Hand-over after the visit to a web shop that supplies people who build their own racing drones

They want a bare 7-inch FPV racing drone frame, sold as a kit. Their customers add motors, boards, cameras and battery. They crash weekly on grass and gravel, so a broken arm must be changed at the field within ten minutes (soldering apart), with the boards left in place.

**Must fit**
- Propellers of 177.8 mm, with 5 mm clear of each other and of the body.
- Motors up to 35 mm across, with M3 screws on 16 or 19 mm circles. Screws may enter a motor 3.5 mm at most.
- Control boards and video transmitter on 20, 25.5 or 30.5 mm hole squares. Two stacked control boards stand 16 mm high, and their USB-C socket must be reachable on the closed frame.
- A flight camera 19 to 20 mm wide with M2 side screws, tilting from level to at least 35 degrees.
- An action camera with the common two-lug foot and M5 screw.
- An 18 x 18 mm GPS receiver, video and radio antennas, and 20 mm battery straps.

**Loads**
- 20 N of thrust per motor. A motor should rise no more than 1 mm under it, or the flight tuning suffers.
- A 900 g battery and a 160 g action camera. At 5 g these press with 45 N and 8 N.

**Limits**
- Kit mass under 300 g.
- Without propellers, antennas, battery and action camera it goes into a case of 320 x 320 x 70 mm.

**Business**
- 300 kits a year.
- Works cost of 150 dollars a kit, with tooling booked apart over five years. Every extra program or tool for a near-identical piece hurts.

We are a small shop for drone hardware. We hold no carbon-fibre laminate, and we can't print flexible plastic.

**Design reasoning**

## What the propellers leave for a body

The discs fix the plan. A square layout with a 300 mm diagonal puts the motors 212 mm apart and leaves 34 mm between left and right discs. That is too narrow for standoffs, a battery and 30.5 mm boards. I stretch the square sideways on the same diagonal: 235 mm across and 186.5 mm along. The discs then clear each other by 186.5 − 177.8 = 8.7 mm at the sides, and 57 mm stays free between left and right. Apart from the arms' clamp, which lies well below the propellers, the closest body point is the front corner of a side cover, 5.6 mm from a disc in plan.

## Arms that come off in the field

One plate with four arms would be simplest to cut, but each broken arm would scrap it and bring the boards out. I use four separate arms, clamped between a bottom plate and a shorter sandwich plate. Two M3 x 14 screws per arm come up from below into press nuts in the sandwich plate. With those two out, the arm slides outward and the boards stay put.

The front arms point 15.8 degrees ahead of straight across and the rear arms 41.5 degrees behind. Their centre lines meet the frame's middle 49 mm apart, so the control boards' screws pass between the roots and can be reached from below. Left and right roots stand 0.1 mm apart, so a side blow on one arm soon reaches the other. An arm has no top or bottom, so the right one turned over is the left one. Two arm programs serve four arms, as the cost aim asks.

The clamp screws are 34 mm apart in 3.1 mm holes. The arm can turn 0.1/34, or 0.17 degrees, about them.

## Arm stiffness against mass

The rear arm is the worst case: 103 mm from motor axis to outer screw, 12.8 mm wide and 6 mm thick. Its bending moment is 20 x 103 = 2,060 N mm. Across the screw hole 9.7 mm of width remains, so the stress is 2,060 / (9.7 x 6² / 6) = 35 MPa.

Without carbon laminate I have two candidates:
- **Phenolic laminate** carries that stress, at a strength of about 130 MPa. At 8 GPa, though, the motor rises 20 x 103³ / (3 x 8,000 x 230) = 4.0 mm. Reaching 1 mm takes 9.5 mm of thickness and some 40 g more over four arms, which breaks the mass limit.
- **Aluminium** of the same thickness is stiff enough. The arms hold about 49 cm³, so it adds 49 x 1.3 = 64 g and breaks the limit too. A bent arm also stays bent.

I choose phenolic at 6 mm, and report the stiffness as missed below.

## A box from nose to tail

Bottom plate (3 mm), eight aluminium standoffs of 35 mm and top plate (2 mm) form a box. No standoff stands on an arm, so changing an arm never opens the box. All eight are alike, and the camera cage's two cross bars are the same turned design cut to 23 mm.

Battery straps pass between top plate and covers, through gaps that are at least 2.2 mm wide over 61 mm. A 4 mm rubber pad carries the pack 1 mm above the heads of the top screws. Between the middle standoffs the top plate spans 105.5 mm. Even taken as simply supported, 45 N gives 45 x 105.5 / 8 = 593 N mm. On the 21.6 mm of material beside the cross-shaped window that is 41 MPa.

## Room for the boards

There is 26 mm between sandwich plate and top plate. The M3 x 25 board screws have their heads sunk 1 mm into the sandwich plate's underside, so 21.4 mm stands above the thin nuts. Two boards take 16 mm of it, and their own lock nuts fit above. The tips stop 3 mm below the top plate. The video transmitter sits behind, over two cooling slots.

## Soft where it hits or grips

Motor guards, side covers, lens mounts, action camera mount and tail holder take the knocks. They also hold by being squeezed: covers and tail holder on the standoffs, lens mounts in their plates. Stiff printed nylon would need no moulds, but it would neither stretch over nor grip these parts. So they are moulded in TPU, which takes seven moulds, the largest outlay in the project. One guard shape serves all four motors and saves three more.

The guards' soles lift the arms 6 mm off the ground, and the lowest screw heads clear it by 1.35 mm. The builder supplies the motor screws: M3 x 12 for the two outer ones, which go through the guard, and M3 x 9 for the inner two. The inner ones enter the motor 3 mm. The outer ones do so only while the soft seat under their heads stays 3 mm thick: pressed to 2.5 mm, it lets them in 12 − 6 − 2.5 = 3.5 mm, the limit, and ordinary tightening presses it further. A screw that reaches the windings can short a motor in flight, so before release these heads must stop on metal instead of the soft seat. An M3 x 10 inside would enter 4 mm, which is too far.

## Two cameras

The flight camera hangs between two 2 mm plates, 23 mm apart. Each carries a soft mount with a 1.5 mm flange, which leaves 20 mm for the widest camera. It turns on two M2 screws, and two more run in curved slots that end the tilt at 0 and 40 degrees. A 6 g camera at 5 g weighs 0.3 N and acts less than 15 mm from the pivot, under 5 N mm, so the friction of four tightened screws should hold it. The plates' front edges stand about 2 mm or more ahead of the lens at every tilt.

The action camera's lugs go between three prongs over the nose.

## How the shop makes it

Plates and arms are routed from phenolic sheet. Inside corners are rounded for the cutter, and the camera plates have relief cuts beside their tabs. Standoffs and cross bars are turned from aluminium 6061-T6, tapped and anodised black. The pad is cut from self-adhesive EPDM. The slanted antenna bores of the tail holder are drilled after moulding, which spares slides in the tool. Screws, nuts and washers are bought.

## Leads, assembly and service

Motor wires run along the arms and enter through arches in the covers. The battery lead enters by a notch in the top plate's tail, and the GPS lead through a window in its tray. A 16 x 12 mm window in each cover passes a USB-C plug.

Press nuts and board screws go into the sandwich plate first. The bottom plate then lies on the heads of the eight arm screws, the arms drop over these, and the sandwich plate closes the clamp. Standoffs, camera cage, covers, tail holder and top plate follow, then pad, guards and flight camera. The standoffs' lower screws carry thread lock and the upper ones are dry, so the top plate comes off without a standoff turning.

## Check against the brief

- **Propeller clearance, 5 mm:** met, 8.7 mm between discs and 5.6 mm to the body.
- **Motor rise, 1 mm at 20 N:** missed. The rear arms give 4.0 mm and the front ones 1.7 mm. I also estimate the rear arm's first vibration mode at only about 46 Hz with a motor on it. I don't release these plates for flight. A carbon laminate of about 50 GPa, cut to the same shape, would give 0.6 mm, and buying it in is the decision I hand back.
- **Thrust, strength:** met in the arms, 35 MPa against about 130. The clamp's plates and press nuts are to be load-tested.
- **Battery, 45 N:** met on strength, 41 MPa in the top plate against about 130. Sag is not shown: simply supported, at its weakest width throughout, the plate would sink 5 x 45 x 105.5³ / (384 x 8,000 x 14.4) = 6 mm, and the board screws' tips are 3 mm below it. The plate runs on over the outer standoffs and is mostly wider, so it will sag less, and a load test must show how much. If it reaches the tips, it must be made stiffer; the carbon laminate would give 1 mm by the same sum.
- **Action camera, 8 N:** to be tested on the soft prongs. The fit is met, with 3.2 mm gaps for the 3 mm lugs and a 5.2 mm bore for the M5 screw.
- **Mass, 300 g:** not shown. The design mass is 266 g, but a piece-by-piece estimate comes to 287 g, and carbon arms would add about 49 x 0.15 = 7 g, so the first kit is weighed. If it is over, the bottom plate needs larger windows.
- **Case, 320 x 320 x 70 mm:** met, about 280 long, 283 wide and 62.5 high.
- **Motor circles and screw depth:** circles met, slots for 16 to 19 mm. A 35 mm motor clears the guard's toe by only 0.3 mm, which a soft moulding may not hold, so the toe must be set further out. Depth met by the inner screws, 3 mm in, and missed by the outer ones as long as only the soft seat stops their heads.
- **Board squares, stack height and USB:** met, all three squares in both bays, 21.4 mm for a 16 mm stack. The kit's own board screws fit only the 30.5 mm square.
- **Flight camera:** met, 19 to 20 mm wide, 0 to 40 degrees.
- **GPS, antennas, straps:** room provided, with a 19.8 x 18.6 mm pocket for the receiver, bores for the antennas and 61 mm gaps for the 20 mm straps. The grip of the soft parts is to be tested.
- **Arm change in ten minutes:** two clamp screws, and four more to move the motor and its guard across; to be timed.
- **Weekly crashes:** not shown. A crash load has to be worked out for arms and clamp, then proved by drop tests.
- **Cost, 150 dollars:** not costed; material, work and bought parts must be added up before release. Reversible arms, one guard, one standoff and plain routed sheet serve it, while the handed covers and lens mounts cost two extra moulds.

The soft parts have no draft. They rely on TPU stripping from the mould, which the first shots must prove.

design.py (build123d, millimetres) builds the pieces and their assembly, and ends with product, the parts list, where each made piece names the folder of its shop programs. Its other words: bodies: what moves as one, the first standing still; joins: how the copies of a body hold; joints: a tree, each at 0 in the pose drawn; holds_by: the pair that keeps a setting, or hand, or load; stops: copies that meet at the end of a range; order: each copy with the way it comes from, and how far; show: about six seconds of the product at work; part_of: the larger machine; carries: the load of its use; yearly: how many are made in a year; spec: the ratings, loads, sizes and flows of such a product; drives: what moves each axis; tools: tool points with their payload.

FILE: design.py
"""7-inch FPV quadcopter frame: x to the right, y toward the nose, z up from the floor."""
import functools
import math

from build123d import *


# ---- Layout
WHEELBASE = 300
MOTOR_X = 117.5
MOTOR_Y = math.sqrt((WHEELBASE / 2) ** 2 - MOTOR_X**2)
FRONT_SWEEP, REAR_SWEEP = 15.8, -41.5  # of the right arms, from straight across
ARM_T, PLATE_T, TOP_T = 6, 3, 2
PAD_T = 4  # carries the battery 1 above the heads of the top screws
STANDOFF_D, STANDOFF_L = 5, 35
ARM_Z = 6  # the guards' soles stand on the floor
BOTTOM_Z = ARM_Z - PLATE_T
SANDWICH_Z = ARM_Z + ARM_T
BAY_Z = SANDWICH_Z + PLATE_T
TOP_Z = ARM_Z + STANDOFF_L
DECK_Z = TOP_Z + TOP_T
NOSE_POST, FRONT_POST, REAR_POST, TAIL_POST = (17.75, 116.5), (17.75, 81.5), (16.25, -24), (16.25, -90)
NOSE_Y, TAIL_Y = 119.8, -95

# ---- Fasteners
M3, M3_PITCH, M3_CLEAR, M3_CORE = 3, 0.5, 3.2, 2.5
M2, M2_CLEAR = 2, 2.2
LEAD_IN = 0.4  # on tabs, plugs, pockets and sleeves
TAP_DEPTH, CORE_DEPTH, DRILL_POINT, EDGE_BREAK = 8, 10, 118, 0.3  # in standoffs and cross bars
NUT_COLLAR_D, NUT_COLLAR_H = 6.3, 1.5
NUT_HOLE, NUT_SHANK_D, NUT_SHANK_L = 4.2, 4.25, 1.5  # the teeth that bite into the plate are drawn smooth
CAP_HEADS = {M2: (3.8, 2, 1.5), M3: (5.5, 3, 2.5)}  # ISO 4762: across, high, key
BUTTON_HEAD = (5.7, 1.65, 2)  # ISO 7380 M3: across, high, key
LOCK_NUT = (4, 1.6, 2.2)  # ISO 10511 M2: across flats, hexagon, whole height
THIN_NUT = (5.5, 1.55)  # ISO 4035 M3: across flats, high
WASHER_D, WASHER_T = 5, 0.3  # ISO 7089 M2
FIT_PLAY = 0.3  # between faces that only pass each other
GRIP, PINCH = 0.15, 0.3  # soft fittings are drawn free: so far a side into what they grip, and so much longer than their room

# ---- Arms; their origin is the motor axis, and x points away from the body
ARM_HALF = 6.4
MOTOR_CIRCLES = (16, 19)  # M3 bolt circles of 22xx and 28xx motors
SHAFT_HOLE = 7.5
OUTER_SLOTS, INNER_SLOTS = (45, -45), (135, -135)
ARM_TIP = [(-13.2, ARM_HALF, 7), (-7, 11.4, 3.7), (0, 7.4, 3), (6.5, 11.3, 3.7), (10.4, 8.5, 6), (18.8, 4.9, 10), (23.6, 0, 2.5)]
TIP_WINDOW = [(7.2, 0, 1.5), (10.8, 3.3, 3), (17, 2.2, 2)]
FRONT_SCREW, REAR_SCREW = 78.5, 103  # from the motor axis to the outer clamp screw
CLAMP_PITCH = 34  # on to the inner clamp screw
CLAMP_HOLE = 3.1  # the two screws pilot the arm to 0.2 degrees either way
ROOT_GAP, ROOT_R = 0.05, 1  # left and right roots butt on the centre line

# ---- Bottom and sandwich plates
WAIST_HALF, WAIST_R = 22.5, 10
FINGER_PAST, FINGER_R = 6, 3  # upper fingers, beyond the outer screw
TONGUE_PAST, TONGUE_HALF = 11, 3  # lower fingers taper out
SANDWICH_NOSE_Y, SANDWICH_TAIL_Y = 71, -14
BOTTOM_NOSE = [(21.2, NOSE_Y, 4), (21.2, 111, 4), (19.5, 108, 4), (19.5, 89, 4), (WAIST_HALF, 85, 4)]
BOTTOM_TAIL_HALF, BOTTOM_CORNER_R, BOTTOM_ROOT_R = 20.5, 4.5, 6.3
NOSE_WINDOW = [(0, 113, 1.5), (9.3, 108.5, 1.2), (5, 105.3, 1.5), (4.6, 95, 2)]
CENTRE_BAY_Y, REAR_BAY_Y = 32, -56
STACK_M3, STACK_M2 = 30.5, (20, 25.5)  # hole squares of flight controllers and video transmitters
BAY_WINDOW, BAY_WINDOW_R = 11, 2
KEY_SLOT_W = 6  # board screws and their key pass through the bottom plate
HEAD_RECESS = 1  # under the sandwich plate: an M3 x 25 stands over 21 above its nut, for two boards on grommets and their lock nut
VENT_L, VENT_W, VENT_PITCH = 10, 4.6, 16

# ---- Top plate and battery pad: right halves, as (x, y, corner radius)
TOP_OUTLINE = [
    (21.3, NOSE_Y, 4), (21.3, 111.5, 4), (18.7, 108, 4), (18.7, 88, 4), (21.2, 84.5, 4), (21.2, 78.5, 4), (19, 75, 4),
    (18.7, -18.5, 4), (19.8, -21.5, 4), (19.8, -26.5, 4), (18.2, -29.5, 4), (18.2, -61, 10), (19.3, -70, 10),
    (19.5, TAIL_Y, 3.5), (10.3, TAIL_Y, 3.5), (0, -80.3, 4),
]
PAD_OUTLINE = [(4.5, 87.5, 8), (12.5, 83, 4), (18.6, 73, 3), (18.3, -18.5, 1), (11.8, -20.3, 3), (11.8, -27.7, 3), (18.2, -31, 1), (18, -65, 2), (0, -81.7, 9)]
PAD_NOTCH_R = 4.3
WINDOW_R = 1.1
CROSS_Y, CROSS = 20, [(0, 12.2), (3.8, 8.4), (3.8, 5.4), (8, 1.9)]
SIDE_WINDOW = [(13.1, 33.8), (6.2, 27.4), (6.2, 12.2), (10.9, 7.9), (10.9, 22.3), (13.1, 24.5)]  # from the cross's middle
FRONT_CHEVRON = [(0, 61.2), (8.3, 65.6), (8.3, 56.2), (0, 50.6)]
REAR_CHEVRON = [(0, -34.9), (6.6, -38.7), (6.6, -46.1), (0, -42.5)]
HEXAGON_YS, HEXAGON_FLATS = (75, -54.2), 13
ROUND_WINDOW_Y, ROUND_WINDOW_D = -71, 6
TIE_SLOT, TIE_SLOT_L, TIE_SLOT_W, TIE_SLOT_ANGLE = (10, -87), 3.6, 1.7, 58

# ---- Camera cage: side views, as (y, z, corner radius)
CAMERA_W, WIDEST_CAMERA, LINER_T, CHEEK_T = 19, 20, 1.5, 2  # micro-size and digital flight cameras
BAR_L = WIDEST_CAMERA + 2 * LINER_T
PLUG_L = CHEEK_T + (WIDEST_CAMERA - CAMERA_W) / 2  # a micro camera's screws draw the lens mounts inward, and the plugs still fill their windows
UPPER_BAR = (123.7, 41)
LOWER_BAR = (136.5, 13)
TAB_YS, TAB_L, TAB_SLOT_L, RELIEF_R = (100.8, 114), 3.2, 4.7, 1.1
TAB_PLAY = 0.15  # across the slot, for sheet that runs thick; along it, the round ends locate a tab by its corners
SHOULDER_NIP = 0.04  # each shoulder stands so far past the standoffs, so that their screws clamp the cage
EAR_Y = NOSE_Y + 0.2
CHEEK_TOP, CHEEK_FOOT = TOP_Z + SHOULDER_NIP, ARM_Z - SHOULDER_NIP
CHEEK_REAR = [(95, CHEEK_TOP, 0), (95, 36, 2), (102, 29, 5), (102, 18, 5), (95, 11, 2), (95, CHEEK_FOOT, 0)]
CHEEK_FRONT = [(124, CHEEK_FOOT, 6), (139, 7, 3), (143.5, 13, 4), (141, 35, 10), (126.5, 45.5, 4), (EAR_Y, 46, 2), (EAR_Y, CHEEK_TOP, 0)]  # 2 or more ahead of the lens at every tilt
WINDOW, WINDOW_W, WINDOW_H, CHEEK_WINDOW_R = (124.5, 23), 13, 15, 3  # takes the lens mount's plug
LINER = [(115, 13, 2), (130, 13, 2), (133, 16.3, 2), (140, 16.3, 2.5), (131.7, 33.8, 3), (115, 33.8, 2)]
PIVOT, LOCK_R, TILT = (122.5, 26), 6, 40
CAMERA_BODY_L, CAMERA_R, CAMERA_TAP = 10, 1.5, 5
LENS_D, LENS_L, LENS_EDGE, GLASS_D = 14, 10, 1, 10
CAMERA_SOCKET = (7, 3.5, 3)  # for the builder's video and supply lead

# ---- Action camera mount
MOUNT_HOLES, MOUNT_Y = (17, 22), 103.5
FOOT_T, FOOT_EAR_R, FOOT_EDGE_R, PRONG_EDGE_R, PRONG_ROOT_R = 4, 2.9, 0.5, 1, 1.5
PRONG_R, PRONG_AXIS_H, PRONG_W, PRONG_MID, PRONG_GAP, PRONG_BORE = 7.5, 12, 20, 3, 3.2, 5.2  # GoPro-type lugs, M5 screw
PRONG_NUT_FLATS, PRONG_NUT_DEPTH = 8 - 2 * GRIP, 3  # grips an ISO 4032 M5 nut

# ---- Motor guard: half outlines at rising heights, about the motor axis
GUARD_ROWS = [
    (0, [(19.8, 0), (18.2, 2.8), (13.2, 7.4), (6.8, 10.9), (1.5, 9.2), (-2.6, 4.6), (-4.2, 0)]),
    (3, [(22.6, 0), (20.6, 3.6), (14.6, 7.5), (6.8, 11.1), (1, 9.4), (-3.5, 5.1), (-5.2, 0)]),
    (ARM_Z, [(24.2, 0), (22, 4.1), (15.4, 8.1), (6.8, 11.1), (0.8, 9.4), (-4, 5.2), (-5.8, 0)]),
    (SANDWICH_Z, [(24.9, 0), (22.5, 4.4), (15.7, 8.4), (6.8, 11.1), (0.8, 9.4), (-4, 5.2), (-5.8, 0)]),
    (15.4, [(23.2, 0), (21.1, 4), (15.3, 8.3), (6.8, 10.9), (0.8, 9.2), (-4, 5), (-5.8, 0)]),
]
TOE_X, TOE_R = 16, 17.8  # clear of a motor bell of 34 to 35
TOE_LEAD = 1.5  # the ramp under the lip
SOLE_NIB = [(12, ARM_Z), (15.5, ARM_Z + 0.7), (TOE_R, ARM_Z + 0.7), (TOE_R, ARM_Z)]  # a ramp of 11 degrees that drops into the tip's window
HEEL_X, HEEL_RAKE = -2, 25  # the shoe runs out beside the motor's shaft, and is open under it
MOTOR_SCREW_L, MOTOR_SCREW_IN = 12, 3  # the builder's M3 x 12 through the guard and M3 x 9 inside stop short of a 2806.5 motor's windings
HEAD_ROOM, HEAD_SEAT_T = 5.8, MOTOR_SCREW_L - MOTOR_SCREW_IN - ARM_T + PINCH  # the outer screws' heads squeeze this seat

# ---- Side cover
SLEEVE_R, SLEEVE_BORE, FRONT_SLEEVE_H = 3.9, STANDOFF_D + FIT_PLAY, 29
SLEEVE_H = STANDOFF_L + PINCH  # squeezed between bottom and top plate
SLEEVE_LANDS, SLEEVE_LEAD = 3, 2  # flats in the bore grip the standoff
COVER_PLAN = [(17, -27.6), (20.8, -27.4), (23.5, -21), (28.6, -10), (28.6, 14), (26, 69.5), (21.2, 77.5), (17, 79)]
COVER_SECTION = [(12, ARM_Z), (25.8, ARM_Z), (28.6, 18), (28.6, 33), (20.9, DECK_Z), (12, DECK_Z)]
COVER_ROOM_PLAN = [(12, -20.2), (20.4, -20.2), (26.6, -7), (26.6, 14), (24, 68), (20, 74.3), (12, 74.3)]
COVER_ROOM_SECTION = [(12, ARM_Z), (23.8, ARM_Z), (26.6, 18), (26.6, 32), (18.8, TOP_Z), (12, TOP_Z)]
STRAP_GAP = [(12, -11.5), (19.4, -11.5), (21.5, -6), (24, 0), (21.2, 55), (19.3, 59.5), (12, 59.5)]
REAR_ARCH = [(-20.2, ARM_Z), (-20.2, 15.3), (-11, 18), (0, 18), (4, ARM_Z)]  # over the arm and its motor wires
FRONT_ARCH = [(51, ARM_Z), (55, 18), (71.5, 18), (74.3, 15.3), (74.3, ARM_Z)]
USB_Z, USB_L, USB_H, USB_R = 29, 16, 12, 2  # passes a USB-C plug of 12.35 x 6.5 to a socket above or below the upper board
GILL_ZS, GILL_L, GILL_W, GILL_DEPTH = (22, 26.5, 31), 11, 3, 1

# ---- Tail holder: side views as (y, z)
TAIL_HALF, TAIL_SLOPE, TAIL_EDGE_R = 13.1, 30, 1.5
ANTENNA_DECK, ANTENNA_DECK_L, ANTENNA_DECK_T = (-101.9, 47.3), 12.5, 3  # its front edge, and its length down the slope
TRAY, TRAY_L, TRAY_H = (-116.3, 36.7), 24.3, 10.8
TAIL_BRACE = [(-97.5, 32), (-97.5, 39.5)]
TAIL_ROOM_HALF = 10.8  # under the antenna deck
GPS_W, GPS_L, GPS_DEPTH, GPS_BROW, GPS_WALL = 19.8, 18.6, 9, 0.7, 1.6
GPS_SIZE, GPS_MOUTH, GPS_LIP = 18, 17.5, 1  # an 18 x 18 receiver is pushed past the sloping lips, whose ends are mitred
GPS_RIB_PLACES, GPS_RIB_W = (8.5, 18.5), 3  # down the tray; under the lips, they grip the receiver
TRAY_WALL_YS = (-116.6, -112)
GPS_WINDOW_W, GPS_WINDOW_ZS = 10, (26.1, 34.8)
ANTENNA_HOLE_S, ANTENNA_HOLE_D = 8.1, 4.2  # the antenna bores stretch round their stems
TUBE_X, TUBE_S, TUBE_D, TUBE_BORE, TUBE_H, TUBE_FLARE = 9.1, 9.4, 5.4, 3, 4, 1
STUB_ROOT, STUB_TIP, STUB_D, STUB_BORE = (13, -103.3, 39.6), (18, -104.1, 43.1), 4, 1.8
STUB_FOOT_D, STUB_FOOT_L = 6.4, 2
WEB_XS, WEB_EDGE_R, WEB = (12, 15.2), 1, [(-91, 35), (-102, 35), (-119, 18), (-114.5, 13.5), (-91, 13.5)]
T_EYE, T_EYE_D, T_EYE_BORE = (-114.5, 21.3), 6, 3.2  # a T antenna's two whips are pushed out through the webs from between them
FIN_ROOM, FIN_ROOM_L, FIN_ROOM_W, FIN_ROOM_TOP = (18.4, -102), 13, 3.6, 12.5  # cored out from below
FIN_ROWS = [  # y, inner and outer x, lower and upper z, corner radius
    (-88, 17, 19.6, ARM_Z, 20.5, 0.8), (-91.5, 13.4, 21.6, ARM_Z, 20.5, 1.5), (-95.5, 13.4, 22.4, ARM_Z, 20.2, 1.5), (-102, 13.4, 22.7, 4.2, 17.4, 1.5),
    (-119.4, 18.2, 22.9, 2.8, 9.2, 1.3), (-121.7, 18.5, 22.7, 3.3, 7.2, 1.1), (-122.6, 19.3, 22, 4.2, 6, 0.6),
]

# ---- Places worked out from the sizes
FRONT_ARM = ((MOTOR_X, MOTOR_Y), FRONT_SWEEP, FRONT_SCREW)
REAR_ARM = ((MOTOR_X, -MOTOR_Y), REAR_SWEEP, REAR_SCREW)
SIDES = (1, -1)  # right, left
ON_FLOOR = (Align.CENTER, Align.CENTER, Align.MIN)
HANGING = (Align.CENTER, Align.CENTER, Align.MAX)


def step(point, length, angle):
    return (point[0] + length * math.cos(math.radians(angle)), point[1] + length * math.sin(math.radians(angle)))


def on_arm(arm, inward, ahead=0):
    """A point of a right arm, measured inward from its motor and ahead of its axis."""
    motor, sweep, _ = arm
    return step(step(motor, -inward, sweep), ahead, sweep + 90)


def arm_edge(arm, ahead, x):
    """Where the front or rear edge of a right arm crosses x."""
    px, py = on_arm(arm, 0, ahead)
    return (x, py + (x - px) * math.tan(math.radians(arm[1])))


def pairs(*points):
    return [(side * x, y) for x, y in points for side in SIDES]


def square(y, across, along=None):
    return pairs(*[(across / 2, y + way * (along or across) / 2) for way in (1, -1)])


POSTS = pairs(NOSE_POST, FRONT_POST, REAR_POST, TAIL_POST)
CLAMP_SCREWS = pairs(*[on_arm(arm, arm[2] + more) for arm in (FRONT_ARM, REAR_ARM) for more in (0, CLAMP_PITCH)])
BOARD_SCREWS = square(CENTRE_BAY_Y, STACK_M3)
MOUNT_SCREWS = square(MOUNT_Y, *MOUNT_HOLES)
TAB_SLOTS = pairs(*[((BAR_L + CHEEK_T) / 2, y) for y in TAB_YS])
CAMERA_SCREWS = [PIVOT, step(PIVOT, LOCK_R, -90)]
CAGE_X = BAR_L / 2 + CHEEK_T
STUB = Plane(STUB_TIP, z_dir=Vector(STUB_TIP) - Vector(STUB_ROOT))
STUB_L = math.dist(STUB_ROOT, STUB_TIP)
MOTORS = [(arm, side) for arm in (FRONT_ARM, REAR_ARM) for side in SIDES]


def about_y(half):
    """A right half, completed by its left one."""
    return [*half, *[(-x, *rest) for x, *rest in reversed(half) if x]]


def about_x(half):
    return [*half, *[(x, -y, *rest) for x, y, *rest in reversed(half) if y]]


def profile(corners, radius=0):
    """A closed outline through corners (u, v) or (u, v, radius)."""
    with BuildSketch() as sketch:
        Polygon(*[corner[:2] for corner in corners], align=None)
        for u, v, *own in corners:
            if r := own[0] if own else radius:
                fillet(sketch.vertices().sort_by_distance((u, v, 0))[0], r)
    return sketch.sketch


def prism(plane, corners, start, end):
    """A profile on the plane, drawn out from start to end along its normal."""
    with BuildPart() as bar:
        with BuildSketch(plane.offset(start)):
            add(profile(corners))
        extrude(amount=end - start, dir=plane.z_dir)
    return bar.part


# ---- Carbon plates
def motor_slots(width, angles):
    inner, outer = MOTOR_CIRCLES
    with BuildSketch() as slots:
        for angle in angles:
            with Locations(step((0, 0), (inner + outer) / 4, angle)):
                SlotCenterToCenter((outer - inner) / 2, width, rotation=angle)
    return slots.sketch


def arm_outline(arm):
    sweep = math.radians(arm[1])
    root = (MOTOR_X - ROOT_GAP) / math.cos(sweep)
    mitre = ARM_HALF * math.tan(sweep)
    return profile([(mitre - root, ARM_HALF, ROOT_R), *about_x(ARM_TIP), (-mitre - root, -ARM_HALF, ROOT_R)])


def arm_piece(arm):
    """The right arm; turned over, it is the left one."""
    with BuildPart() as piece:
        with BuildSketch():
            add(arm_outline(arm))
            add(motor_slots(M3_CLEAR, OUTER_SLOTS + INNER_SLOTS), mode=Mode.SUBTRACT)
            add(profile(about_x(TIP_WINDOW)), mode=Mode.SUBTRACT)
        extrude(amount=ARM_T)
        Hole(SHAFT_HOLE / 2)
        with Locations((-arm[2], 0), (-arm[2] - CLAMP_PITCH, 0)):
            Hole(CLAMP_HOLE / 2)
    return piece.part


def make_front_arm():
    return arm_piece(FRONT_ARM)


def make_rear_arm():
    return arm_piece(REAR_ARM)


def tab_slots():
    with BuildSketch() as slots:
        with Locations(*TAB_SLOTS):
            SlotOverall(TAB_SLOT_L, CHEEK_T + TAB_PLAY, rotation=90)
    return slots.sketch


def bay_window():
    with BuildSketch() as window:
        with Locations((0, CENTRE_BAY_Y)):
            RectangleRounded(BAY_WINDOW, BAY_WINDOW, BAY_WINDOW_R, rotation=45)
    return window.sketch


def key_slots():
    """Room for the board screws' heads, on all three hole squares."""
    with BuildSketch() as slots:
        with Locations((0, CENTRE_BAY_Y)), PolarLocations((STACK_M3 + STACK_M2[0]) / 2 / math.sqrt(2), 4, start_angle=45):
            SlotCenterToCenter((STACK_M3 - STACK_M2[0]) / math.sqrt(2), KEY_SLOT_W)
    return slots.sketch


def waist():
    return [(*arm_edge(FRONT_ARM, -ARM_HALF, WAIST_HALF), WAIST_R), (*arm_edge(REAR_ARM, ARM_HALF, WAIST_HALF), WAIST_R)]


def make_bottom_plate():
    def tongue(arm):
        tip = arm[2] - TONGUE_PAST
        return [(*on_arm(arm, arm[2], ARM_HALF), WAIST_R), (*on_arm(arm, tip, TONGUE_HALF), FINGER_R),
                (*on_arm(arm, tip, -TONGUE_HALF), FINGER_R), (*on_arm(arm, arm[2], -ARM_HALF), WAIST_R)]

    half = [*BOTTOM_NOSE, (*arm_edge(FRONT_ARM, ARM_HALF, WAIST_HALF), BOTTOM_CORNER_R), *tongue(FRONT_ARM), *waist(), *tongue(REAR_ARM),
            (*arm_edge(REAR_ARM, -ARM_HALF, BOTTOM_TAIL_HALF), BOTTOM_ROOT_R), (BOTTOM_TAIL_HALF, TAIL_Y, BOTTOM_CORNER_R)]
    with BuildPart() as plate:
        with BuildSketch():
            add(profile(about_y(half)))
            add([profile(about_y(NOSE_WINDOW)), bay_window(), key_slots(), tab_slots()], mode=Mode.SUBTRACT)
            with Locations((0, REAR_BAY_Y + VENT_PITCH / 2), (0, REAR_BAY_Y - VENT_PITCH / 2)):
                SlotOverall(VENT_L, VENT_W, rotation=90, mode=Mode.SUBTRACT)
        extrude(amount=PLATE_T)
        with Locations(*CLAMP_SCREWS):
            Hole(CLAMP_HOLE / 2)
        with Locations(*POSTS, *square(REAR_BAY_Y, STACK_M3)):
            Hole(M3_CLEAR / 2)
        with Locations(*[point for pitch in STACK_M2 for point in square(REAR_BAY_Y, pitch)]):
            Hole(M2_CLEAR / 2)
    return plate.part


def make_sandwich_plate():
    """Drawn underside up, as it is routed."""
    def finger(arm):
        return [(*on_arm(arm, arm[2] - FINGER_PAST, way * ARM_HALF), FINGER_R) for way in (1, -1)]

    def crossing(arm, ahead, y):
        px, py = on_arm(arm, 0, ahead)
        return (px + (y - py) / math.tan(math.radians(arm[1])), y, WAIST_R)

    half = [crossing(FRONT_ARM, ARM_HALF, SANDWICH_NOSE_Y), *finger(FRONT_ARM), *waist(), *finger(REAR_ARM), crossing(REAR_ARM, -ARM_HALF, SANDWICH_TAIL_Y)]
    with BuildPart() as plate:
        with BuildSketch():
            add(profile(about_y(half)))
            add(bay_window(), mode=Mode.SUBTRACT)
        extrude(amount=PLATE_T)
        with BuildSketch(Plane.XY.offset(PLATE_T)):
            add(key_slots())
        extrude(amount=-HEAD_RECESS, mode=Mode.SUBTRACT)
        with Locations(*CLAMP_SCREWS):
            Hole(NUT_HOLE / 2)
        with Locations(*BOARD_SCREWS):
            Hole(M3_CLEAR / 2)
        with Locations(*[point for pitch in STACK_M2 for point in square(CENTRE_BAY_Y, pitch)]):
            Hole(M2_CLEAR / 2)
    return plate.part


@functools.cache
def deck_windows():
    """The openings that top plate and battery pad share."""
    cross = about_y([(x, CROSS_Y + y) for x, y in CROSS] + [(x, CROSS_Y - y) for x, y in reversed(CROSS)])
    with BuildSketch() as windows:
        for corners in (cross, about_y(FRONT_CHEVRON), about_y(REAR_CHEVRON)):
            add(profile(corners, WINDOW_R))
        for side, way in ((1, 1), (-1, 1), (1, -1), (-1, -1)):
            add(profile([(side * x, CROSS_Y + way * y) for x, y in SIDE_WINDOW], WINDOW_R))
        for y in HEXAGON_YS:
            add(profile([step((0, y), HEXAGON_FLATS / math.sqrt(3), angle) for angle in range(30, 360, 60)], WINDOW_R))
        with Locations((0, ROUND_WINDOW_Y)):
            Circle(ROUND_WINDOW_D / 2)
    return windows.sketch


def make_top_plate():
    with BuildPart() as plate:
        with BuildSketch():
            add(profile(about_y(TOP_OUTLINE)))
            add([deck_windows(), tab_slots()], mode=Mode.SUBTRACT)
            for x, y in pairs(TIE_SLOT):
                with Locations((x, y)):
                    SlotOverall(TIE_SLOT_L, TIE_SLOT_W, rotation=-math.copysign(TIE_SLOT_ANGLE, x), mode=Mode.SUBTRACT)
        extrude(amount=TOP_T)
        with Locations(*POSTS):
            Hole(M3_CLEAR / 2)
        with Locations(*MOUNT_SCREWS):
            Hole(M2_CLEAR / 2)
    return plate.part


def cheek_window(squeeze=0):
    with BuildSketch() as window:
        with Locations(WINDOW):
            RectangleRounded(WINDOW_W + 2 * squeeze, WINDOW_H + 2 * squeeze, CHEEK_WINDOW_R + squeeze)
    return window.sketch


def make_camera_plate():
    """Drawn in side view: its x is the frame's y, its y the frame's z."""
    with BuildPart() as plate:
        with BuildSketch() as side:
            add(profile([*CHEEK_REAR, *CHEEK_FRONT]))
            for shoulder, reach in ((CHEEK_TOP, DECK_Z - CHEEK_TOP), (CHEEK_FOOT, BOTTOM_Z - CHEEK_FOOT)):
                with Locations(*[(y, shoulder + reach / 2) for y in TAB_YS]):
                    Rectangle(TAB_L, abs(reach))
                chamfer(side.vertices().filter_by_position(Axis.Y, shoulder + reach - 0.01, shoulder + reach + 0.01), LEAD_IN)
                with Locations(*[(y + way * (TAB_L / 2 + RELIEF_R), shoulder) for y in TAB_YS for way in (1, -1)]):
                    Circle(RELIEF_R, mode=Mode.SUBTRACT)  # the cutter's relief at each tab
            front_tab = TAB_YS[-1] + TAB_L / 2
            with Locations(((front_tab + EAR_Y) / 2, CHEEK_TOP)):
                SlotOverall(EAR_Y - front_tab, 2 * RELIEF_R, mode=Mode.SUBTRACT)
            add(cheek_window(), mode=Mode.SUBTRACT)
        extrude(amount=CHEEK_T)
        with Locations(UPPER_BAR, LOWER_BAR):
            Hole(M3_CLEAR / 2)
    return plate.part


# ---- Rubber
def make_battery_pad():
    # The grain of the sheet's face is drawn smooth
    with BuildPart() as pad:
        with BuildSketch():
            add(profile(about_y(PAD_OUTLINE)))
            with Locations(*pairs(FRONT_POST)):
                Circle(PAD_NOTCH_R, mode=Mode.SUBTRACT)
            add(deck_windows(), mode=Mode.SUBTRACT)
        extrude(amount=PAD_T)
    return pad.part


# ---- Aluminium
def pillar(length):
    """A round bar, tapped M3 at both ends."""
    point = M3_CORE / 2 / math.tan(math.radians(DRILL_POINT / 2))
    with BuildPart() as bar:
        Cylinder(STANDOFF_D / 2, length, align=ON_FLOOR)
        chamfer(bar.edges().filter_by(GeomType.CIRCLE), EDGE_BREAK)
        with BuildSketch(Plane.XZ):
            for end, way in ((0, 1), (length, -1)):
                hole = [(0, 0), (M3 / 2, 0), (M3 / 2, TAP_DEPTH), (M3_CORE / 2, TAP_DEPTH), (M3_CORE / 2, CORE_DEPTH), (0, CORE_DEPTH + point)]
                add(profile([(r, end + way * depth) for r, depth in hole]))
        revolve(axis=Axis.Z, mode=Mode.SUBTRACT)
    return bar.part


def make_standoff():
    return pillar(STANDOFF_L)


def make_cross_bar():
    return pillar(BAR_L)


# ---- Soft fittings
def make_motor_guard():
    """A shoe under the outer half of the motor pad. Pushed onto the arm's tip, it pinches this between sole and lip,
    and a nib keeps it there until the two outer motor screws clamp it."""
    lip = SANDWICH_Z - PINCH
    with BuildPart() as guard:
        for z, half in GUARD_ROWS:
            with BuildSketch(Plane.XY.offset(z)):
                with BuildLine():
                    Spline(*half, tangents=((0, 1), (0, -1)))
                    mirror(about=Plane.XZ)
                make_face()
        loft()
        split(bisect_by=Plane((HEEL_X, 0, ARM_Z), z_dir=Vector(1, 0, 0).rotate(Axis.Y, -HEEL_RAKE)))
        with BuildSketch(Plane.XY.offset(ARM_Z)):
            Rectangle(2 * TOE_X, 2 * TOE_X)
            Circle(TOE_R)
        extrude(amount=2 * ARM_T, dir=(0, 0, 1), mode=Mode.SUBTRACT)
        with BuildSketch(Plane.XY.offset(ARM_Z)):
            add(arm_outline(FRONT_ARM))
        extrude(amount=lip - ARM_Z, dir=(0, 0, 1), mode=Mode.SUBTRACT)
        with BuildPart(mode=Mode.SUBTRACT):
            with BuildSketch(Plane.XY.offset(lip)):
                add(arm_outline(FRONT_ARM))
            extrude(amount=ARM_T, dir=(0, 0, 1))
            with Locations((0, 0, lip)):
                Cone(TOE_R + TOE_LEAD, TOE_R - TOE_LEAD, 4 * PINCH, align=ON_FLOOR, mode=Mode.INTERSECT)
        with BuildPart():
            with BuildSketch(Plane.XY.offset(ARM_Z)):
                add(profile(about_x(TIP_WINDOW)))
            extrude(amount=ARM_T, dir=(0, 0, 1))
            add(prism(Plane.XZ, SOLE_NIB, -ARM_HALF, ARM_HALF), mode=Mode.INTERSECT)
        with BuildSketch():
            SlotCenterPoint((HEEL_X, 0), (0, 0), SHAFT_HOLE)
        extrude(amount=ARM_Z, mode=Mode.SUBTRACT)
        for width, height in ((M3_CLEAR, ARM_Z), (HEAD_ROOM, ARM_Z - HEAD_SEAT_T)):
            with BuildSketch():
                add(motor_slots(width, OUTER_SLOTS))
            extrude(amount=height, mode=Mode.SUBTRACT)
    return guard.part


def sleeve_bore():
    """The room of a standoff in a sleeve: round with flat lands that grip, and a lead-in below."""
    land = STANDOFF_D / 2 - GRIP
    with BuildPart() as bore:
        with BuildSketch():
            Circle(SLEEVE_BORE / 2)
            RegularPolygon(land, SLEEVE_LANDS, major_radius=False, mode=Mode.INTERSECT)
        extrude(amount=SLEEVE_H)
        Cone(SLEEVE_BORE / 2 + LEAD_IN, land - GRIP, SLEEVE_LEAD, align=ON_FLOOR)
    return bore.part


@functools.cache
def cover_body():
    """The outside of the right cover, with its gills."""
    (rear_x, rear_y), (front_x, front_y) = COVER_PLAN[2:4]
    facet = Vector(front_x - rear_x, front_y - rear_y)
    with BuildPart() as body:
        add(prism(Plane.XY, COVER_PLAN, ARM_Z, DECK_Z))
        add(prism(Plane.XZ, COVER_SECTION, -NOSE_Y, -TAIL_Y), mode=Mode.INTERSECT)
        for z in GILL_ZS:
            with BuildSketch(Plane((rear_x, rear_y, z), x_dir=(0, 0, 1), z_dir=facet)):
                add(profile([(0, -GILL_DEPTH), (GILL_W / 2, 0), (0, GILL_DEPTH), (-GILL_W / 2, 0)]))
            extrude(amount=GILL_L, dir=facet.normalized(), mode=Mode.SUBTRACT)
    return body.part


@functools.cache
def make_right_cover():
    body = cover_body()
    with BuildPart() as cover:
        add(body)
        with BuildPart(mode=Mode.SUBTRACT):
            add(prism(Plane.XY, COVER_ROOM_PLAN, ARM_Z, TOP_Z))
            add(prism(Plane.XZ, COVER_ROOM_SECTION, -NOSE_Y, -TAIL_Y), mode=Mode.INTERSECT)
        add(prism(Plane.XY, STRAP_GAP, ARM_Z, DECK_Z), mode=Mode.SUBTRACT)
        for arch in (REAR_ARCH, FRONT_ARCH):
            add(prism(Plane.YZ, arch, 0, MOTOR_X), mode=Mode.SUBTRACT)
        with BuildSketch(Plane.XY.offset(TOP_Z - FIT_PLAY)):
            add(profile(about_y(TOP_OUTLINE)))
            offset(amount=FIT_PLAY)
        extrude(amount=TOP_T + FIT_PLAY, dir=(0, 0, 1), mode=Mode.SUBTRACT)
        for post, height in ((REAR_POST, SLEEVE_H), (FRONT_POST, FRONT_SLEEVE_H)):
            with Locations((*post, ARM_Z)):
                Cylinder(SLEEVE_R, height, align=ON_FLOOR)
                add(sleeve_bore(), mode=Mode.SUBTRACT)
        with BuildSketch(Plane.YZ):
            with Locations((CENTRE_BAY_Y, USB_Z)):
                RectangleRounded(USB_L, USB_H, USB_R)
        extrude(amount=MOTOR_X, mode=Mode.SUBTRACT)
    return cover.part


def make_left_cover():
    with BuildPart() as cover:
        add(mirror(make_right_cover(), Plane.YZ, mode=Mode.PRIVATE))
    return cover.part


def make_right_lens_mount():
    """Drawn in side view like the camera plate: a liner, and a plug that is squeezed into that plate's window.
    The camera's screws bear on the plug alone, so it hangs in soft TPU; the ends of the curved slot stop its tilt."""
    spare = math.degrees((M2_CLEAR - M2) / 2 / LOCK_R)
    with BuildPart() as mount:
        with BuildSketch():
            add(profile(LINER))
        extrude(amount=LINER_T, dir=(0, 0, 1))
        chamfer(mount.faces().sort_by(Axis.Z)[0].edges(), LEAD_IN)
        with BuildSketch(Plane.XY.offset(LINER_T)):
            add(cheek_window(GRIP))
        extrude(amount=PLUG_L)
        with BuildSketch():
            with Locations(PIVOT):
                Circle(M2_CLEAR / 2)
            with BuildLine(mode=Mode.PRIVATE):
                track = CenterArc(PIVOT, LOCK_R, -90 + spare, TILT - 2 * spare)
            SlotArc(track, M2_CLEAR)
        extrude(amount=LINER_T + PLUG_L, dir=(0, 0, 1), mode=Mode.SUBTRACT)
        chamfer(mount.faces().sort_by(Axis.Z)[-1].edges(), LEAD_IN)
    return mount.part


def make_left_lens_mount():
    with BuildPart() as mount:
        add(mirror(make_right_lens_mount(), Plane.XY, mode=Mode.PRIVATE))
    return mount.part


def make_action_mount():
    across, along = MOUNT_HOLES
    with BuildPart() as mount:
        with BuildSketch() as foot:
            with Locations((across / 2, 0), (-across / 2, 0)):
                SlotCenterToCenter(along, 2 * FOOT_EAR_R, rotation=90)
            Rectangle(across, along)
            fillet([v for v in foot.vertices() if abs(v.X) < across / 2], FOOT_EAR_R)
        extrude(amount=FOOT_T)
        fillet(mount.faces().sort_by(Axis.Z)[-1].edges(), FOOT_EDGE_R)
        with BuildPart() as prongs:
            with BuildSketch(Plane.YZ):
                with Locations((0, PRONG_AXIS_H)):
                    Circle(PRONG_R)
                    Rectangle(2 * PRONG_R, PRONG_AXIS_H, align=(Align.CENTER, Align.MAX))
            extrude(amount=PRONG_W / 2, both=True)
            fillet([edge for face in prongs.faces().filter_by(Axis.X) for edge in face.edges() if edge.center().Z > FOOT_T], PRONG_EDGE_R)
        with BuildSketch(Plane.YZ):
            with Locations((0, FOOT_T)):
                Rectangle(2 * (PRONG_R + PRONG_ROOT_R), PRONG_ROOT_R, align=(Align.CENTER, Align.MIN))
            with Locations(*pairs((PRONG_R + PRONG_ROOT_R, FOOT_T + PRONG_ROOT_R))):
                Circle(PRONG_ROOT_R, mode=Mode.SUBTRACT)
        extrude(amount=PRONG_W / 2 - PRONG_EDGE_R, both=True)
        with Locations(Plane.YZ * Pos(0, PRONG_AXIS_H)):
            Cylinder(PRONG_BORE / 2, PRONG_W, mode=Mode.SUBTRACT)
        with Locations(*[(x, y, FOOT_T) for x, y in pairs(((PRONG_MID + PRONG_GAP) / 2, 0))]):
            Box(PRONG_GAP, along, PRONG_AXIS_H + PRONG_R, align=ON_FLOOR, mode=Mode.SUBTRACT)
        with BuildSketch(Plane.YZ.offset(PRONG_W / 2)):
            with Locations((0, PRONG_AXIS_H)):
                RegularPolygon(PRONG_NUT_FLATS / 2, 6, major_radius=False, rotation=30)
        extrude(amount=-PRONG_NUT_DEPTH, mode=Mode.SUBTRACT)
        chamfer(mount.faces().filter_by(Axis.X).filter_by_position(Axis.X, PRONG_W / 2 - 0.01, PRONG_W / 2 + 0.01)[0].inner_wires()[0].edges(), LEAD_IN)
        with GridLocations(across, along, 2, 2):
            Hole(M2_CLEAR / 2)
    return mount.part


def down_slope(start, along, depth=0):
    """A point of the tail's side view, down the slope from start and below it."""
    return step(step(start, along, 180 + TAIL_SLOPE), depth, 270 + TAIL_SLOPE)


def on_slope(start):
    """The sloping plane through a point of the side view; its y runs up the slope."""
    return Plane((0, *start), x_dir=(1, 0, 0), z_dir=(0, *down_slope((0, 0), 0, -1)))


def fin_room():
    with BuildPart() as room:
        with BuildSketch():
            with Locations(FIN_ROOM):
                SlotOverall(FIN_ROOM_L, FIN_ROOM_W, rotation=90)
        extrude(amount=FIN_ROOM_TOP)
    return room.part


def antenna_bores():
    """Mouth, diameter and depth of each; all open into the room under the deck."""
    deck = on_slope(ANTENNA_DECK)
    bores = [(Plane(deck.location * Pos(0, -ANTENNA_HOLE_S)), ANTENNA_HOLE_D, ANTENNA_DECK_T + 1)]
    for side in SIDES:
        root, tip = [Vector(side * x, y, z) for x, y, z in (STUB_ROOT, STUB_TIP)]
        bores.append((Plane(deck.location * Pos(side * TUBE_X, -TUBE_S, TUBE_H)), TUBE_BORE, TUBE_H + ANTENNA_DECK_T + 1))
        bores.append((Plane(tip, z_dir=tip - root), STUB_BORE, STUB_L + STUB_D))
    return bores


def make_tail_holder(drilled=True):
    """The slanted antenna bores are drilled after moulding."""
    wall_rear, wall_front = TRAY_WALL_YS
    last = TRAY_L - GPS_WALL
    deck, tray = on_slope(ANTENNA_DECK), on_slope(TRAY)

    def at_wall(y, depth):
        py, pz = down_slope(TRAY, 0, depth)
        return (y, pz + (y - py) * math.tan(math.radians(TAIL_SLOPE)))

    with BuildPart() as tail:
        # Antenna deck and GPS tray
        outline = [ANTENNA_DECK, down_slope(ANTENNA_DECK, ANTENNA_DECK_L), TRAY, down_slope(TRAY, TRAY_L), down_slope(TRAY, TRAY_L, TRAY_H), *TAIL_BRACE]
        add(prism(Plane.YZ, outline, -TAIL_HALF, TAIL_HALF))
        fillet(tail.edges(), TAIL_EDGE_R)
        roof = [down_slope(ANTENNA_DECK, along, ANTENNA_DECK_T) for along in (-ANTENNA_DECK_L, ANTENNA_DECK_L)]
        room = [*roof, (wall_front, TRAY[1]), (wall_front, ARM_Z), (roof[0][0], ARM_Z)]
        add(prism(Plane.YZ, room, -TAIL_ROOM_HALF, TAIL_ROOM_HALF), mode=Mode.SUBTRACT)
        pocket = [at_wall(wall_rear, GPS_LIP), down_slope(TRAY, last, GPS_LIP), down_slope(TRAY, last, GPS_DEPTH), down_slope(TRAY, last - GPS_L, GPS_DEPTH)]
        add(prism(Plane.YZ, pocket, -GPS_W / 2, GPS_W / 2), mode=Mode.SUBTRACT)
        first, mitre = math.dist(TRAY, at_wall(wall_rear - GPS_BROW, 0)), (GPS_W - GPS_MOUTH) / 2
        for depth, half in ((0, GPS_MOUTH / 2 + LEAD_IN), (GPS_LIP, GPS_MOUTH / 2)):
            with BuildSketch(tray.offset(-depth)):
                add(profile(about_y([(GPS_W / 2, -first), (half, -first - mitre), (half, mitre - last), (GPS_W / 2, -last)])))
        loft(mode=Mode.SUBTRACT)
        with BuildSketch(tray.offset(-GPS_DEPTH)):
            with Locations(*pairs(*[(GPS_W / 2, -along) for along in GPS_RIB_PLACES])):
                Ellipse((GPS_W - GPS_SIZE) / 2 + GRIP, GPS_RIB_W / 2)
        extrude(amount=GPS_DEPTH - GPS_LIP)
        with Locations((0, (wall_rear + wall_front) / 2, GPS_WINDOW_ZS[0])):
            Box(GPS_WINDOW_W, wall_front - wall_rear, GPS_WINDOW_ZS[1] - GPS_WINDOW_ZS[0], align=ON_FLOOR, mode=Mode.SUBTRACT)
        # Right side: web, eye, fin, sleeve, antenna tube and whisker stub
        with BuildPart() as side:
            add(prism(Plane.YZ, WEB, *WEB_XS))
            fillet(side.faces().sort_by(Axis.X)[-1].edges(), WEB_EDGE_R)
            with BuildSketch(Plane.YZ.offset(WEB_XS[0])):
                with Locations(T_EYE):
                    Circle(T_EYE_D / 2)
            extrude(amount=WEB_XS[1] - WEB_XS[0])
            for y, x0, x1, z0, z1, radius in FIN_ROWS:
                with BuildSketch(Plane.XZ.offset(-y)):
                    with Locations(((x0 + x1) / 2, (z0 + z1) / 2)):
                        RectangleRounded(x1 - x0, z1 - z0, radius)
            loft(ruled=True)
            with Locations((*TAIL_POST, ARM_Z)):
                Cylinder(SLEEVE_R, SLEEVE_H, align=ON_FLOOR)
            with Locations(deck.location * Pos(TUBE_X, -TUBE_S)):
                Cylinder(TUBE_D / 2, TUBE_H, align=ON_FLOOR)
                Cone(TUBE_D / 2 + TUBE_FLARE, TUBE_D / 2, 3 * TUBE_FLARE)
            with Locations(STUB.location):
                Cylinder(STUB_D / 2, STUB_L, align=HANGING)
            with BuildPart():
                with Locations(STUB.location * Pos(0, 0, -STUB_L)):
                    Cone(STUB_FOOT_D - STUB_D / 2, STUB_D / 2, 2 * STUB_FOOT_L)
                split(bisect_by=Plane.YZ.offset(WEB_XS[0]))
            mirror(about=Plane.YZ)
        # Bores
        with BuildPart(mode=Mode.SUBTRACT):
            with Locations((*TAIL_POST, ARM_Z)):
                add(sleeve_bore())
            add(fin_room())
            mirror(about=Plane.YZ)
            for mouth, d, depth in antenna_bores() if drilled else []:
                with Locations(mouth.location):
                    Cylinder(d / 2, depth, align=HANGING)
            with BuildSketch(Plane.YZ):
                with Locations(T_EYE):
                    Circle(T_EYE_BORE / 2)
            extrude(amount=WEB_XS[1], both=True)
    return tail.part


# ---- Bought
def hexagon(flats):
    with BuildSketch() as sketch:
        RegularPolygon(flats / 2, 6, major_radius=False)
    return sketch.sketch


def make_cap_screw(d, length):
    across, high, key = CAP_HEADS[d]
    with BuildPart() as screw:
        Cylinder(across / 2, high, align=ON_FLOOR)
        chamfer(screw.edges().sort_by(Axis.Z)[-1], high / 10)
        Cylinder(d / 2, length, align=HANGING)
        extrude(Plane.XY.offset(high) * hexagon(key), amount=-0.55 * high, mode=Mode.SUBTRACT)
    return screw.part


def make_button_screw(length):
    across, high, key = BUTTON_HEAD
    with BuildPart() as screw:
        with BuildSketch(Plane.XZ):
            with BuildLine():
                Polyline((0.6 * key, high), (0, high), (0, -length), (M3 / 2, -length), (M3 / 2, 0), (across / 2, 0), (across / 2, 0.15 * high))
                RadiusArc((0.6 * key, high), (across / 2, 0.15 * high), M3)
            make_face()
        revolve(axis=Axis.Z)
        extrude(Plane.XY.offset(high) * hexagon(key), amount=-0.6 * high, mode=Mode.SUBTRACT)
    return screw.part


def make_lock_nut():
    flats, hexagon_h, high = LOCK_NUT
    with BuildPart() as nut:
        extrude(hexagon(flats), amount=hexagon_h)
        Cylinder(0.95 * flats / 2, high, align=ON_FLOOR)
        chamfer(nut.edges().sort_by(Axis.Z)[-1], high / 10)
        Hole(M2 / 2)
    return nut.part


def make_thin_nut():
    flats, high = THIN_NUT
    with BuildPart() as nut:
        extrude(hexagon(flats), amount=high)
        Hole(M3 / 2)
    return nut.part


def make_washer():
    with BuildPart() as washer:
        Cylinder(WASHER_D / 2, WASHER_T, align=ON_FLOOR)
        Hole(M2_CLEAR / 2)
    return washer.part


def make_press_nut():
    with BuildPart() as nut:
        Cylinder(NUT_COLLAR_D / 2, NUT_COLLAR_H, align=ON_FLOOR)
        Cylinder(NUT_SHANK_D / 2, NUT_SHANK_L, align=HANGING)
        rims = nut.edges().filter_by(GeomType.CIRCLE).sort_by(Axis.Z)
        chamfer([rims[0], rims[-1]], EDGE_BREAK)
        Hole(M3 / 2)
    return nut.part


def make_flight_camera():
    # The builder's camera, about its pivot, looking along y
    with BuildPart() as camera:
        Box(CAMERA_W, CAMERA_BODY_L, CAMERA_W)
        fillet(camera.edges().filter_by(Axis.Y), CAMERA_R)
        with Locations(Plane.ZX.offset(CAMERA_BODY_L / 2)):
            Cylinder(LENS_D / 2, LENS_L, align=ON_FLOOR)
        chamfer(camera.edges().sort_by(Axis.Y)[-1], LENS_EDGE)
        with Locations(Plane.ZX.offset(CAMERA_BODY_L / 2 + LENS_L)):
            Cylinder(GLASS_D / 2, LENS_EDGE / 2, align=HANGING, mode=Mode.SUBTRACT)
        with Locations((0, -CAMERA_BODY_L / 2, LOCK_R)):
            Box(*CAMERA_SOCKET, align=(Align.CENTER, Align.MIN, Align.CENTER), mode=Mode.SUBTRACT)
        for side in (1, -1):
            with Locations(*[Plane((side * CAMERA_W / 2, 0, z), z_dir=(side, 0, 0)) for z in (0, -LOCK_R)]):
                Cylinder(M2 / 2, CAMERA_TAP, align=HANGING, mode=Mode.SUBTRACT)
    return camera.part


def from_below(x, y, z):
    return Location((x, y, z), (180, 0, 0))


def from_side(side, x, point):
    return Location((side * x, *point), (0, side * 90, 0))


def side_view(x):
    return Plane.YZ.offset(x).location


def at_motor(arm, side, z, over=False):
    (x, y), sweep, _ = arm
    place = Location((side * x, y, z), (0, 0, sweep if side > 0 else 180 - sweep))
    return place * from_below(0, 0, ARM_T) if over else place

if __name__ == "__main__":
    front_arm, rear_arm, guard = make_front_arm(), make_rear_arm(), make_motor_guard()
    camera_plate, standoff, cross_bar = make_camera_plate(), make_standoff(), make_cross_bar()
    cap_m3x8, cap_m2x8, cap_m2x10 = make_cap_screw(M3, 8), make_cap_screw(M2, 8), make_cap_screw(M2, 10)
    button_m3x8, button_m3x10, button_m3x14, button_m3x25 = (make_button_screw(length) for length in (8, 10, 14, 25))
    press_nut, nut_m3, nut_m2, washer = make_press_nut(), make_thin_nut(), make_lock_nut(), make_washer()
    assembly = Compound(children=[
        Location((0, 0, BOTTOM_Z)) * make_bottom_plate(),  # Bottom plate-1
        *[at_motor(FRONT_ARM, side, ARM_Z, over=side < 0) * front_arm for side in SIDES],  # Front arm
        *[at_motor(REAR_ARM, side, ARM_Z, over=side < 0) * rear_arm for side in SIDES],  # Rear arm
        Location((0, 0, BAY_Z), (0, 180, 0)) * make_sandwich_plate(),  # Sandwich plate-1
        *[Location((*point, BAY_Z)) * press_nut for point in CLAMP_SCREWS],  # Press nut
        *[from_below(*point, BOTTOM_Z) * button_m3x14 for point in CLAMP_SCREWS],  # Arm screw
        *[from_below(*point, SANDWICH_Z + HEAD_RECESS) * button_m3x25 for point in BOARD_SCREWS],  # Board screw
        *[Location((*point, BAY_Z)) * nut_m3 for point in BOARD_SCREWS],  # Board nut
        *[Location((*point, ARM_Z)) * standoff for point in POSTS],  # Standoff
        *[from_below(*point, BOTTOM_Z) * button_m3x10 for point in POSTS],  # Bottom screw
        *[side_view(x) * camera_plate for x in (BAR_L / 2, -CAGE_X)],  # Camera plate
        side_view(CAMERA_W / 2) * make_right_lens_mount(),  # Right lens mount-1
        side_view(-CAMERA_W / 2) * make_left_lens_mount(),  # Left lens mount-1
        *[from_side(1, -BAR_L / 2, point) * cross_bar for point in (UPPER_BAR, LOWER_BAR)],  # Cross bar
        *[from_side(side, CAGE_X, UPPER_BAR) * cap_m3x8 for side in SIDES],  # Upper bar screw
        *[from_side(side, CAGE_X, LOWER_BAR) * button_m3x8 for side in SIDES],  # Lower bar screw
        Location() * make_right_cover(),  # Right cover-1
        Location() * make_left_cover(),  # Left cover-1
        Location() * make_tail_holder(),  # Tail holder-1
        Location((0, 0, TOP_Z)) * make_top_plate(),  # Top plate-1
        *[Location((*point, DECK_Z)) * cap_m3x8 for point in POSTS],  # Top screw
        Location((0, MOUNT_Y, DECK_Z)) * make_action_mount(),  # Action mount-1
        *[Location((*point, DECK_Z + FOOT_T)) * cap_m2x10 for point in MOUNT_SCREWS],  # Mount screw
        *[from_below(*point, TOP_Z) * nut_m2 for point in MOUNT_SCREWS],  # Mount nut
        Location((0, 0, DECK_Z)) * make_battery_pad(),  # Battery pad-1
        *[at_motor(arm, side, 0) * guard for arm, side in MOTORS],  # Motor guard
        Location((0, *PIVOT)) * make_flight_camera(),  # Flight camera-1
        *[from_side(side, CAGE_X, point) * washer for point in CAMERA_SCREWS for side in SIDES],  # Camera washer
        *[from_side(side, CAGE_X + WASHER_T, point) * cap_m2x8 for point in CAMERA_SCREWS for side in SIDES],  # Camera screw
    ])


def copies(name, count, first=1):
    return [f"{name}-{number}" for number in range(first, first + count)]


def carbon(folder):
    return {"folder": folder, "material": "phenolic laminate", "finish": "#383b48 plastic"}


def soft(folder):
    return {"folder": folder, "material": "TPU", "finish": "#ffe14a plastic"}  # Shore 95A; moulded


def turned(folder, length):
    threads = [{"male": False, "d": M3, "pitch": M3_PITCH, "from": [0, 0, end], "to": [0, 0, end + way * TAP_DEPTH]} for end, way in ((0, 1), (length, -1))]
    return {"folder": folder, "material": "aluminium 6061-T6", "finish": "black anodised", "threads": threads}


def black(name):
    return {"bought": name, "finish": "blackened steel"}


def locked(name):
    return black(f"{name} with thread-lock patch")


def guard_step(guard, arm, side):
    """The guard is pushed on along its arm."""
    out_x, out_y = step((0, 0), 1, arm[1])
    return {"put": [guard], "from": [side * out_x, out_y, 0], "travel": 35}


UP, DOWN, RIGHT, LEFT = [0, 0, 1], [0, 0, -1], [1, 0, 0], [-1, 0, 0]

product = {
    "name": "7-inch FPV drone frame",
    "yearly": 300,
    "part_of": "FPV quadcopter",
    "pieces": {
        "Bottom plate": carbon("bottom_plate"),
        "Sandwich plate": carbon("sandwich_plate"),
        "Top plate": carbon("top_plate"),
        "Front arm": carbon("front_arm"),
        "Rear arm": carbon("rear_arm"),
        "Camera plate": carbon("camera_plate"),
        "Standoff": turned("standoff", STANDOFF_L),
        "Cross bar": turned("cross_bar", BAR_L),
        "Motor guard": soft("motor_guard"),
        "Right cover": soft("right_cover"),
        "Left cover": soft("left_cover"),
        "Right lens mount": soft("right_lens_mount"),
        "Left lens mount": soft("left_lens_mount"),
        "Action mount": soft("action_mount"),
        "Tail holder": soft("tail_holder"),
        "Battery pad": {"folder": "battery_pad", "material": "rubber EPDM", "finish": "black rubber"},
        "Press nut": {**black("press nut M3, toothed shank, for a 4.2 hole"), "material": "steel", "grams": 0.35,
                      "threads": [{"male": False, "d": M3, "pitch": M3_PITCH, "from": [0, 0, NUT_COLLAR_H], "to": [0, 0, -NUT_SHANK_L]}]},
        "Arm screw": locked("ISO7380 M3x14"),
        "Bottom screw": locked("ISO7380 M3x10"),
        "Top screw": black("ISO4762 M3x8"),  # dry, so that it lets go while its standoff stays locked below
        "Upper bar screw": locked("ISO4762 M3x8"),
        "Lower bar screw": locked("ISO7380 M3x8"),
        "Board screw": black("ISO7380 M3x25"),
        "Board nut": black("ISO4035 M3"),
        "Mount screw": black("ISO4762 M2x10"),
        "Mount nut": black("ISO10511 M2"),
        "Camera screw": locked("ISO4762 M2x8"),
        "Camera washer": black("ISO7089 M2"),
        # The camera is no part of the kit: the builder buys it, and wires it to the boards
        "Flight camera": {"bought": "micro FPV camera 19 x 19 x 20", "finish": "black plastic", "material": "ABS", "grams": 6,
                          "threads": [{"male": False, "d": M2, "pitch": 0.4, "from": [side * CAMERA_W / 2, 0, z], "to": [side * (CAMERA_W / 2 - CAMERA_TAP), 0, z]}
                                      for side in (1, -1) for z in (0, -LOCK_R)]},
    },
    "bodies": {"frame": ["Bottom plate-1"], "camera": ["Flight camera-1", *copies("Camera screw", 4), *copies("Camera washer", 4)]},
    "joins": [
        *[[nut, "Sandwich plate-1", "press"] for nut in copies("Press nut", 8)],
        *[[guard, arm, "snap"] for guard, arm in zip(copies("Motor guard", 4), copies("Front arm", 2) + copies("Rear arm", 2))],  # two motor screws later clamp each
        ["Right lens mount-1", "Camera plate-1", "press"],
        ["Left lens mount-1", "Camera plate-2", "press"],
        ["Battery pad-1", "Top plate-1", "glue"],  # its self-adhesive back
    ],
    "joints": [{"name": "camera tilt", "type": "hinge", "on": "frame", "moves": "camera", "at": [0, *PIVOT], "axis": RIGHT, "range": [0, TILT],
                "holds_by": ["Camera washer-1", "Right lens mount-1"]}],  # four screws clamp the lens mounts to the camera
    "drives": [],  # the frame is sold without motors; the camera is tilted by hand
    "tools": [{"on": "Battery pad-1", "at": [0, CROSS_Y, DECK_Z + PAD_T], "payload_kg": 0.9},
              {"on": "Action mount-1", "at": [0, MOUNT_Y, DECK_Z + PRONG_AXIS_H], "payload_kg": 0.16}],
    "stops": [{"joint": "camera tilt", "at": angle, "between": ["Camera screw-3", "Right lens mount-1"]} for angle in (0, TILT)],
    "order": [
        {"put": ["Bottom plate-1"]},
        {"put": copies("Arm screw", 8), "from": DOWN, "travel": 20},  # the plate lies on their heads, and they pilot arms and sandwich plate
        {"put": ["Front arm-1", "Rear arm-1"], "from": UP, "travel": 20},
        {"put": ["Front arm-2", "Rear arm-2"], "from": UP, "travel": 20},
        {"group": "clamp", "steps": [
            {"put": ["Sandwich plate-1"]},
            {"put": copies("Press nut", 8), "from": UP, "travel": 10},
            {"put": copies("Board screw", 4), "from": DOWN, "travel": 30},
            {"put": copies("Board nut", 4), "from": UP, "travel": 30},
        ]},
        {"put": ["@clamp"], "from": UP, "travel": 30},  # the arm screws are now driven into its nuts
        {"put": copies("Standoff", 8), "from": UP, "travel": 40},
        {"put": copies("Bottom screw", 8), "from": DOWN, "travel": 15},
        {"group": "right cheek", "steps": [{"put": ["Camera plate-1"]}, {"put": ["Right lens mount-1"], "from": LEFT, "travel": 10}]},
        {"group": "left cheek", "steps": [{"put": ["Camera plate-2"]}, {"put": ["Left lens mount-1"], "from": RIGHT, "travel": 10}]},
        {"group": "cage", "steps": [
            {"put": ["@right cheek"]},
            {"put": copies("Cross bar", 2), "from": LEFT, "travel": 15},
            {"put": ["Upper bar screw-1", "Lower bar screw-1"], "from": RIGHT, "travel": 15},
            {"put": ["@left cheek"], "from": LEFT, "travel": 15},
            {"put": ["Upper bar screw-2", "Lower bar screw-2"], "from": LEFT, "travel": 15},
        ]},
        {"put": ["@cage"], "from": UP, "travel": 45},
        {"put": ["Right cover-1", "Left cover-1", "Tail holder-1"], "from": UP, "travel": 45},
        {"group": "deck", "steps": [
            {"put": ["Top plate-1"]},
            {"put": ["Action mount-1"], "from": UP, "travel": 15},
            {"put": copies("Mount screw", 4), "from": UP, "travel": 25},
            {"put": copies("Mount nut", 4), "from": DOWN, "travel": 10},
        ]},
        {"put": ["@deck"], "from": UP, "travel": 20},
        {"put": copies("Top screw", 8), "from": UP, "travel": 15},
        {"put": ["Battery pad-1"], "from": UP, "travel": 20},
        *[guard_step(guard, arm, side) for guard, (arm, side) in zip(copies("Motor guard", 4), MOTORS)],
        {"put": ["Flight camera-1"], "from": [0, 1, 0], "travel": 30},
        *[{"put": [f"{name}-{first}", f"{name}-{first + 2}"], "from": way, "travel": 15}
          for first, way in ((1, RIGHT), (2, LEFT)) for name in ("Camera washer", "Camera screw")],
    ],
    "show": [{"move": {"camera tilt": TILT}, "seconds": 2}, {"move": {"camera tilt": 10}, "seconds": 1.5},
             {"move": {"camera tilt": 25}, "seconds": 1}, {"move": {"camera tilt": 0}, "seconds": 1.5}],
    "carries": [{"on": ["Battery pad-1"], "newtons": 9}, {"on": ["Action mount-1"], "newtons": 1.6}],  # 900 g battery, 160 g camera
    "spec": {
        "grams": 266,  # the kit, without the camera
        "mates": [*[[arm, f"PCD {circle}"] for arm in ("Front arm-1", "Rear arm-1") for circle in MOTOR_CIRCLES],
                  *[[plate, f"holes {pitch}"] for plate in ("Sandwich plate-1", "Bottom plate-1") for pitch in (*STACK_M2, STACK_M3)]],
        "loads": [{"on": name, "newtons": 20, "way": UP, "at": [*arm[0], SANDWICH_Z]}  # full thrust of a 2807 motor on a 7-inch propeller
                  for name, arm in (("Front arm-1", FRONT_ARM), ("Rear arm-1", REAR_ARM))]
        + [{"on": "Battery pad-1", "newtons": 45, "way": DOWN}, {"on": "Action mount-1", "newtons": 8, "way": DOWN}],  # both at the 5 g of full thrust
    },
}
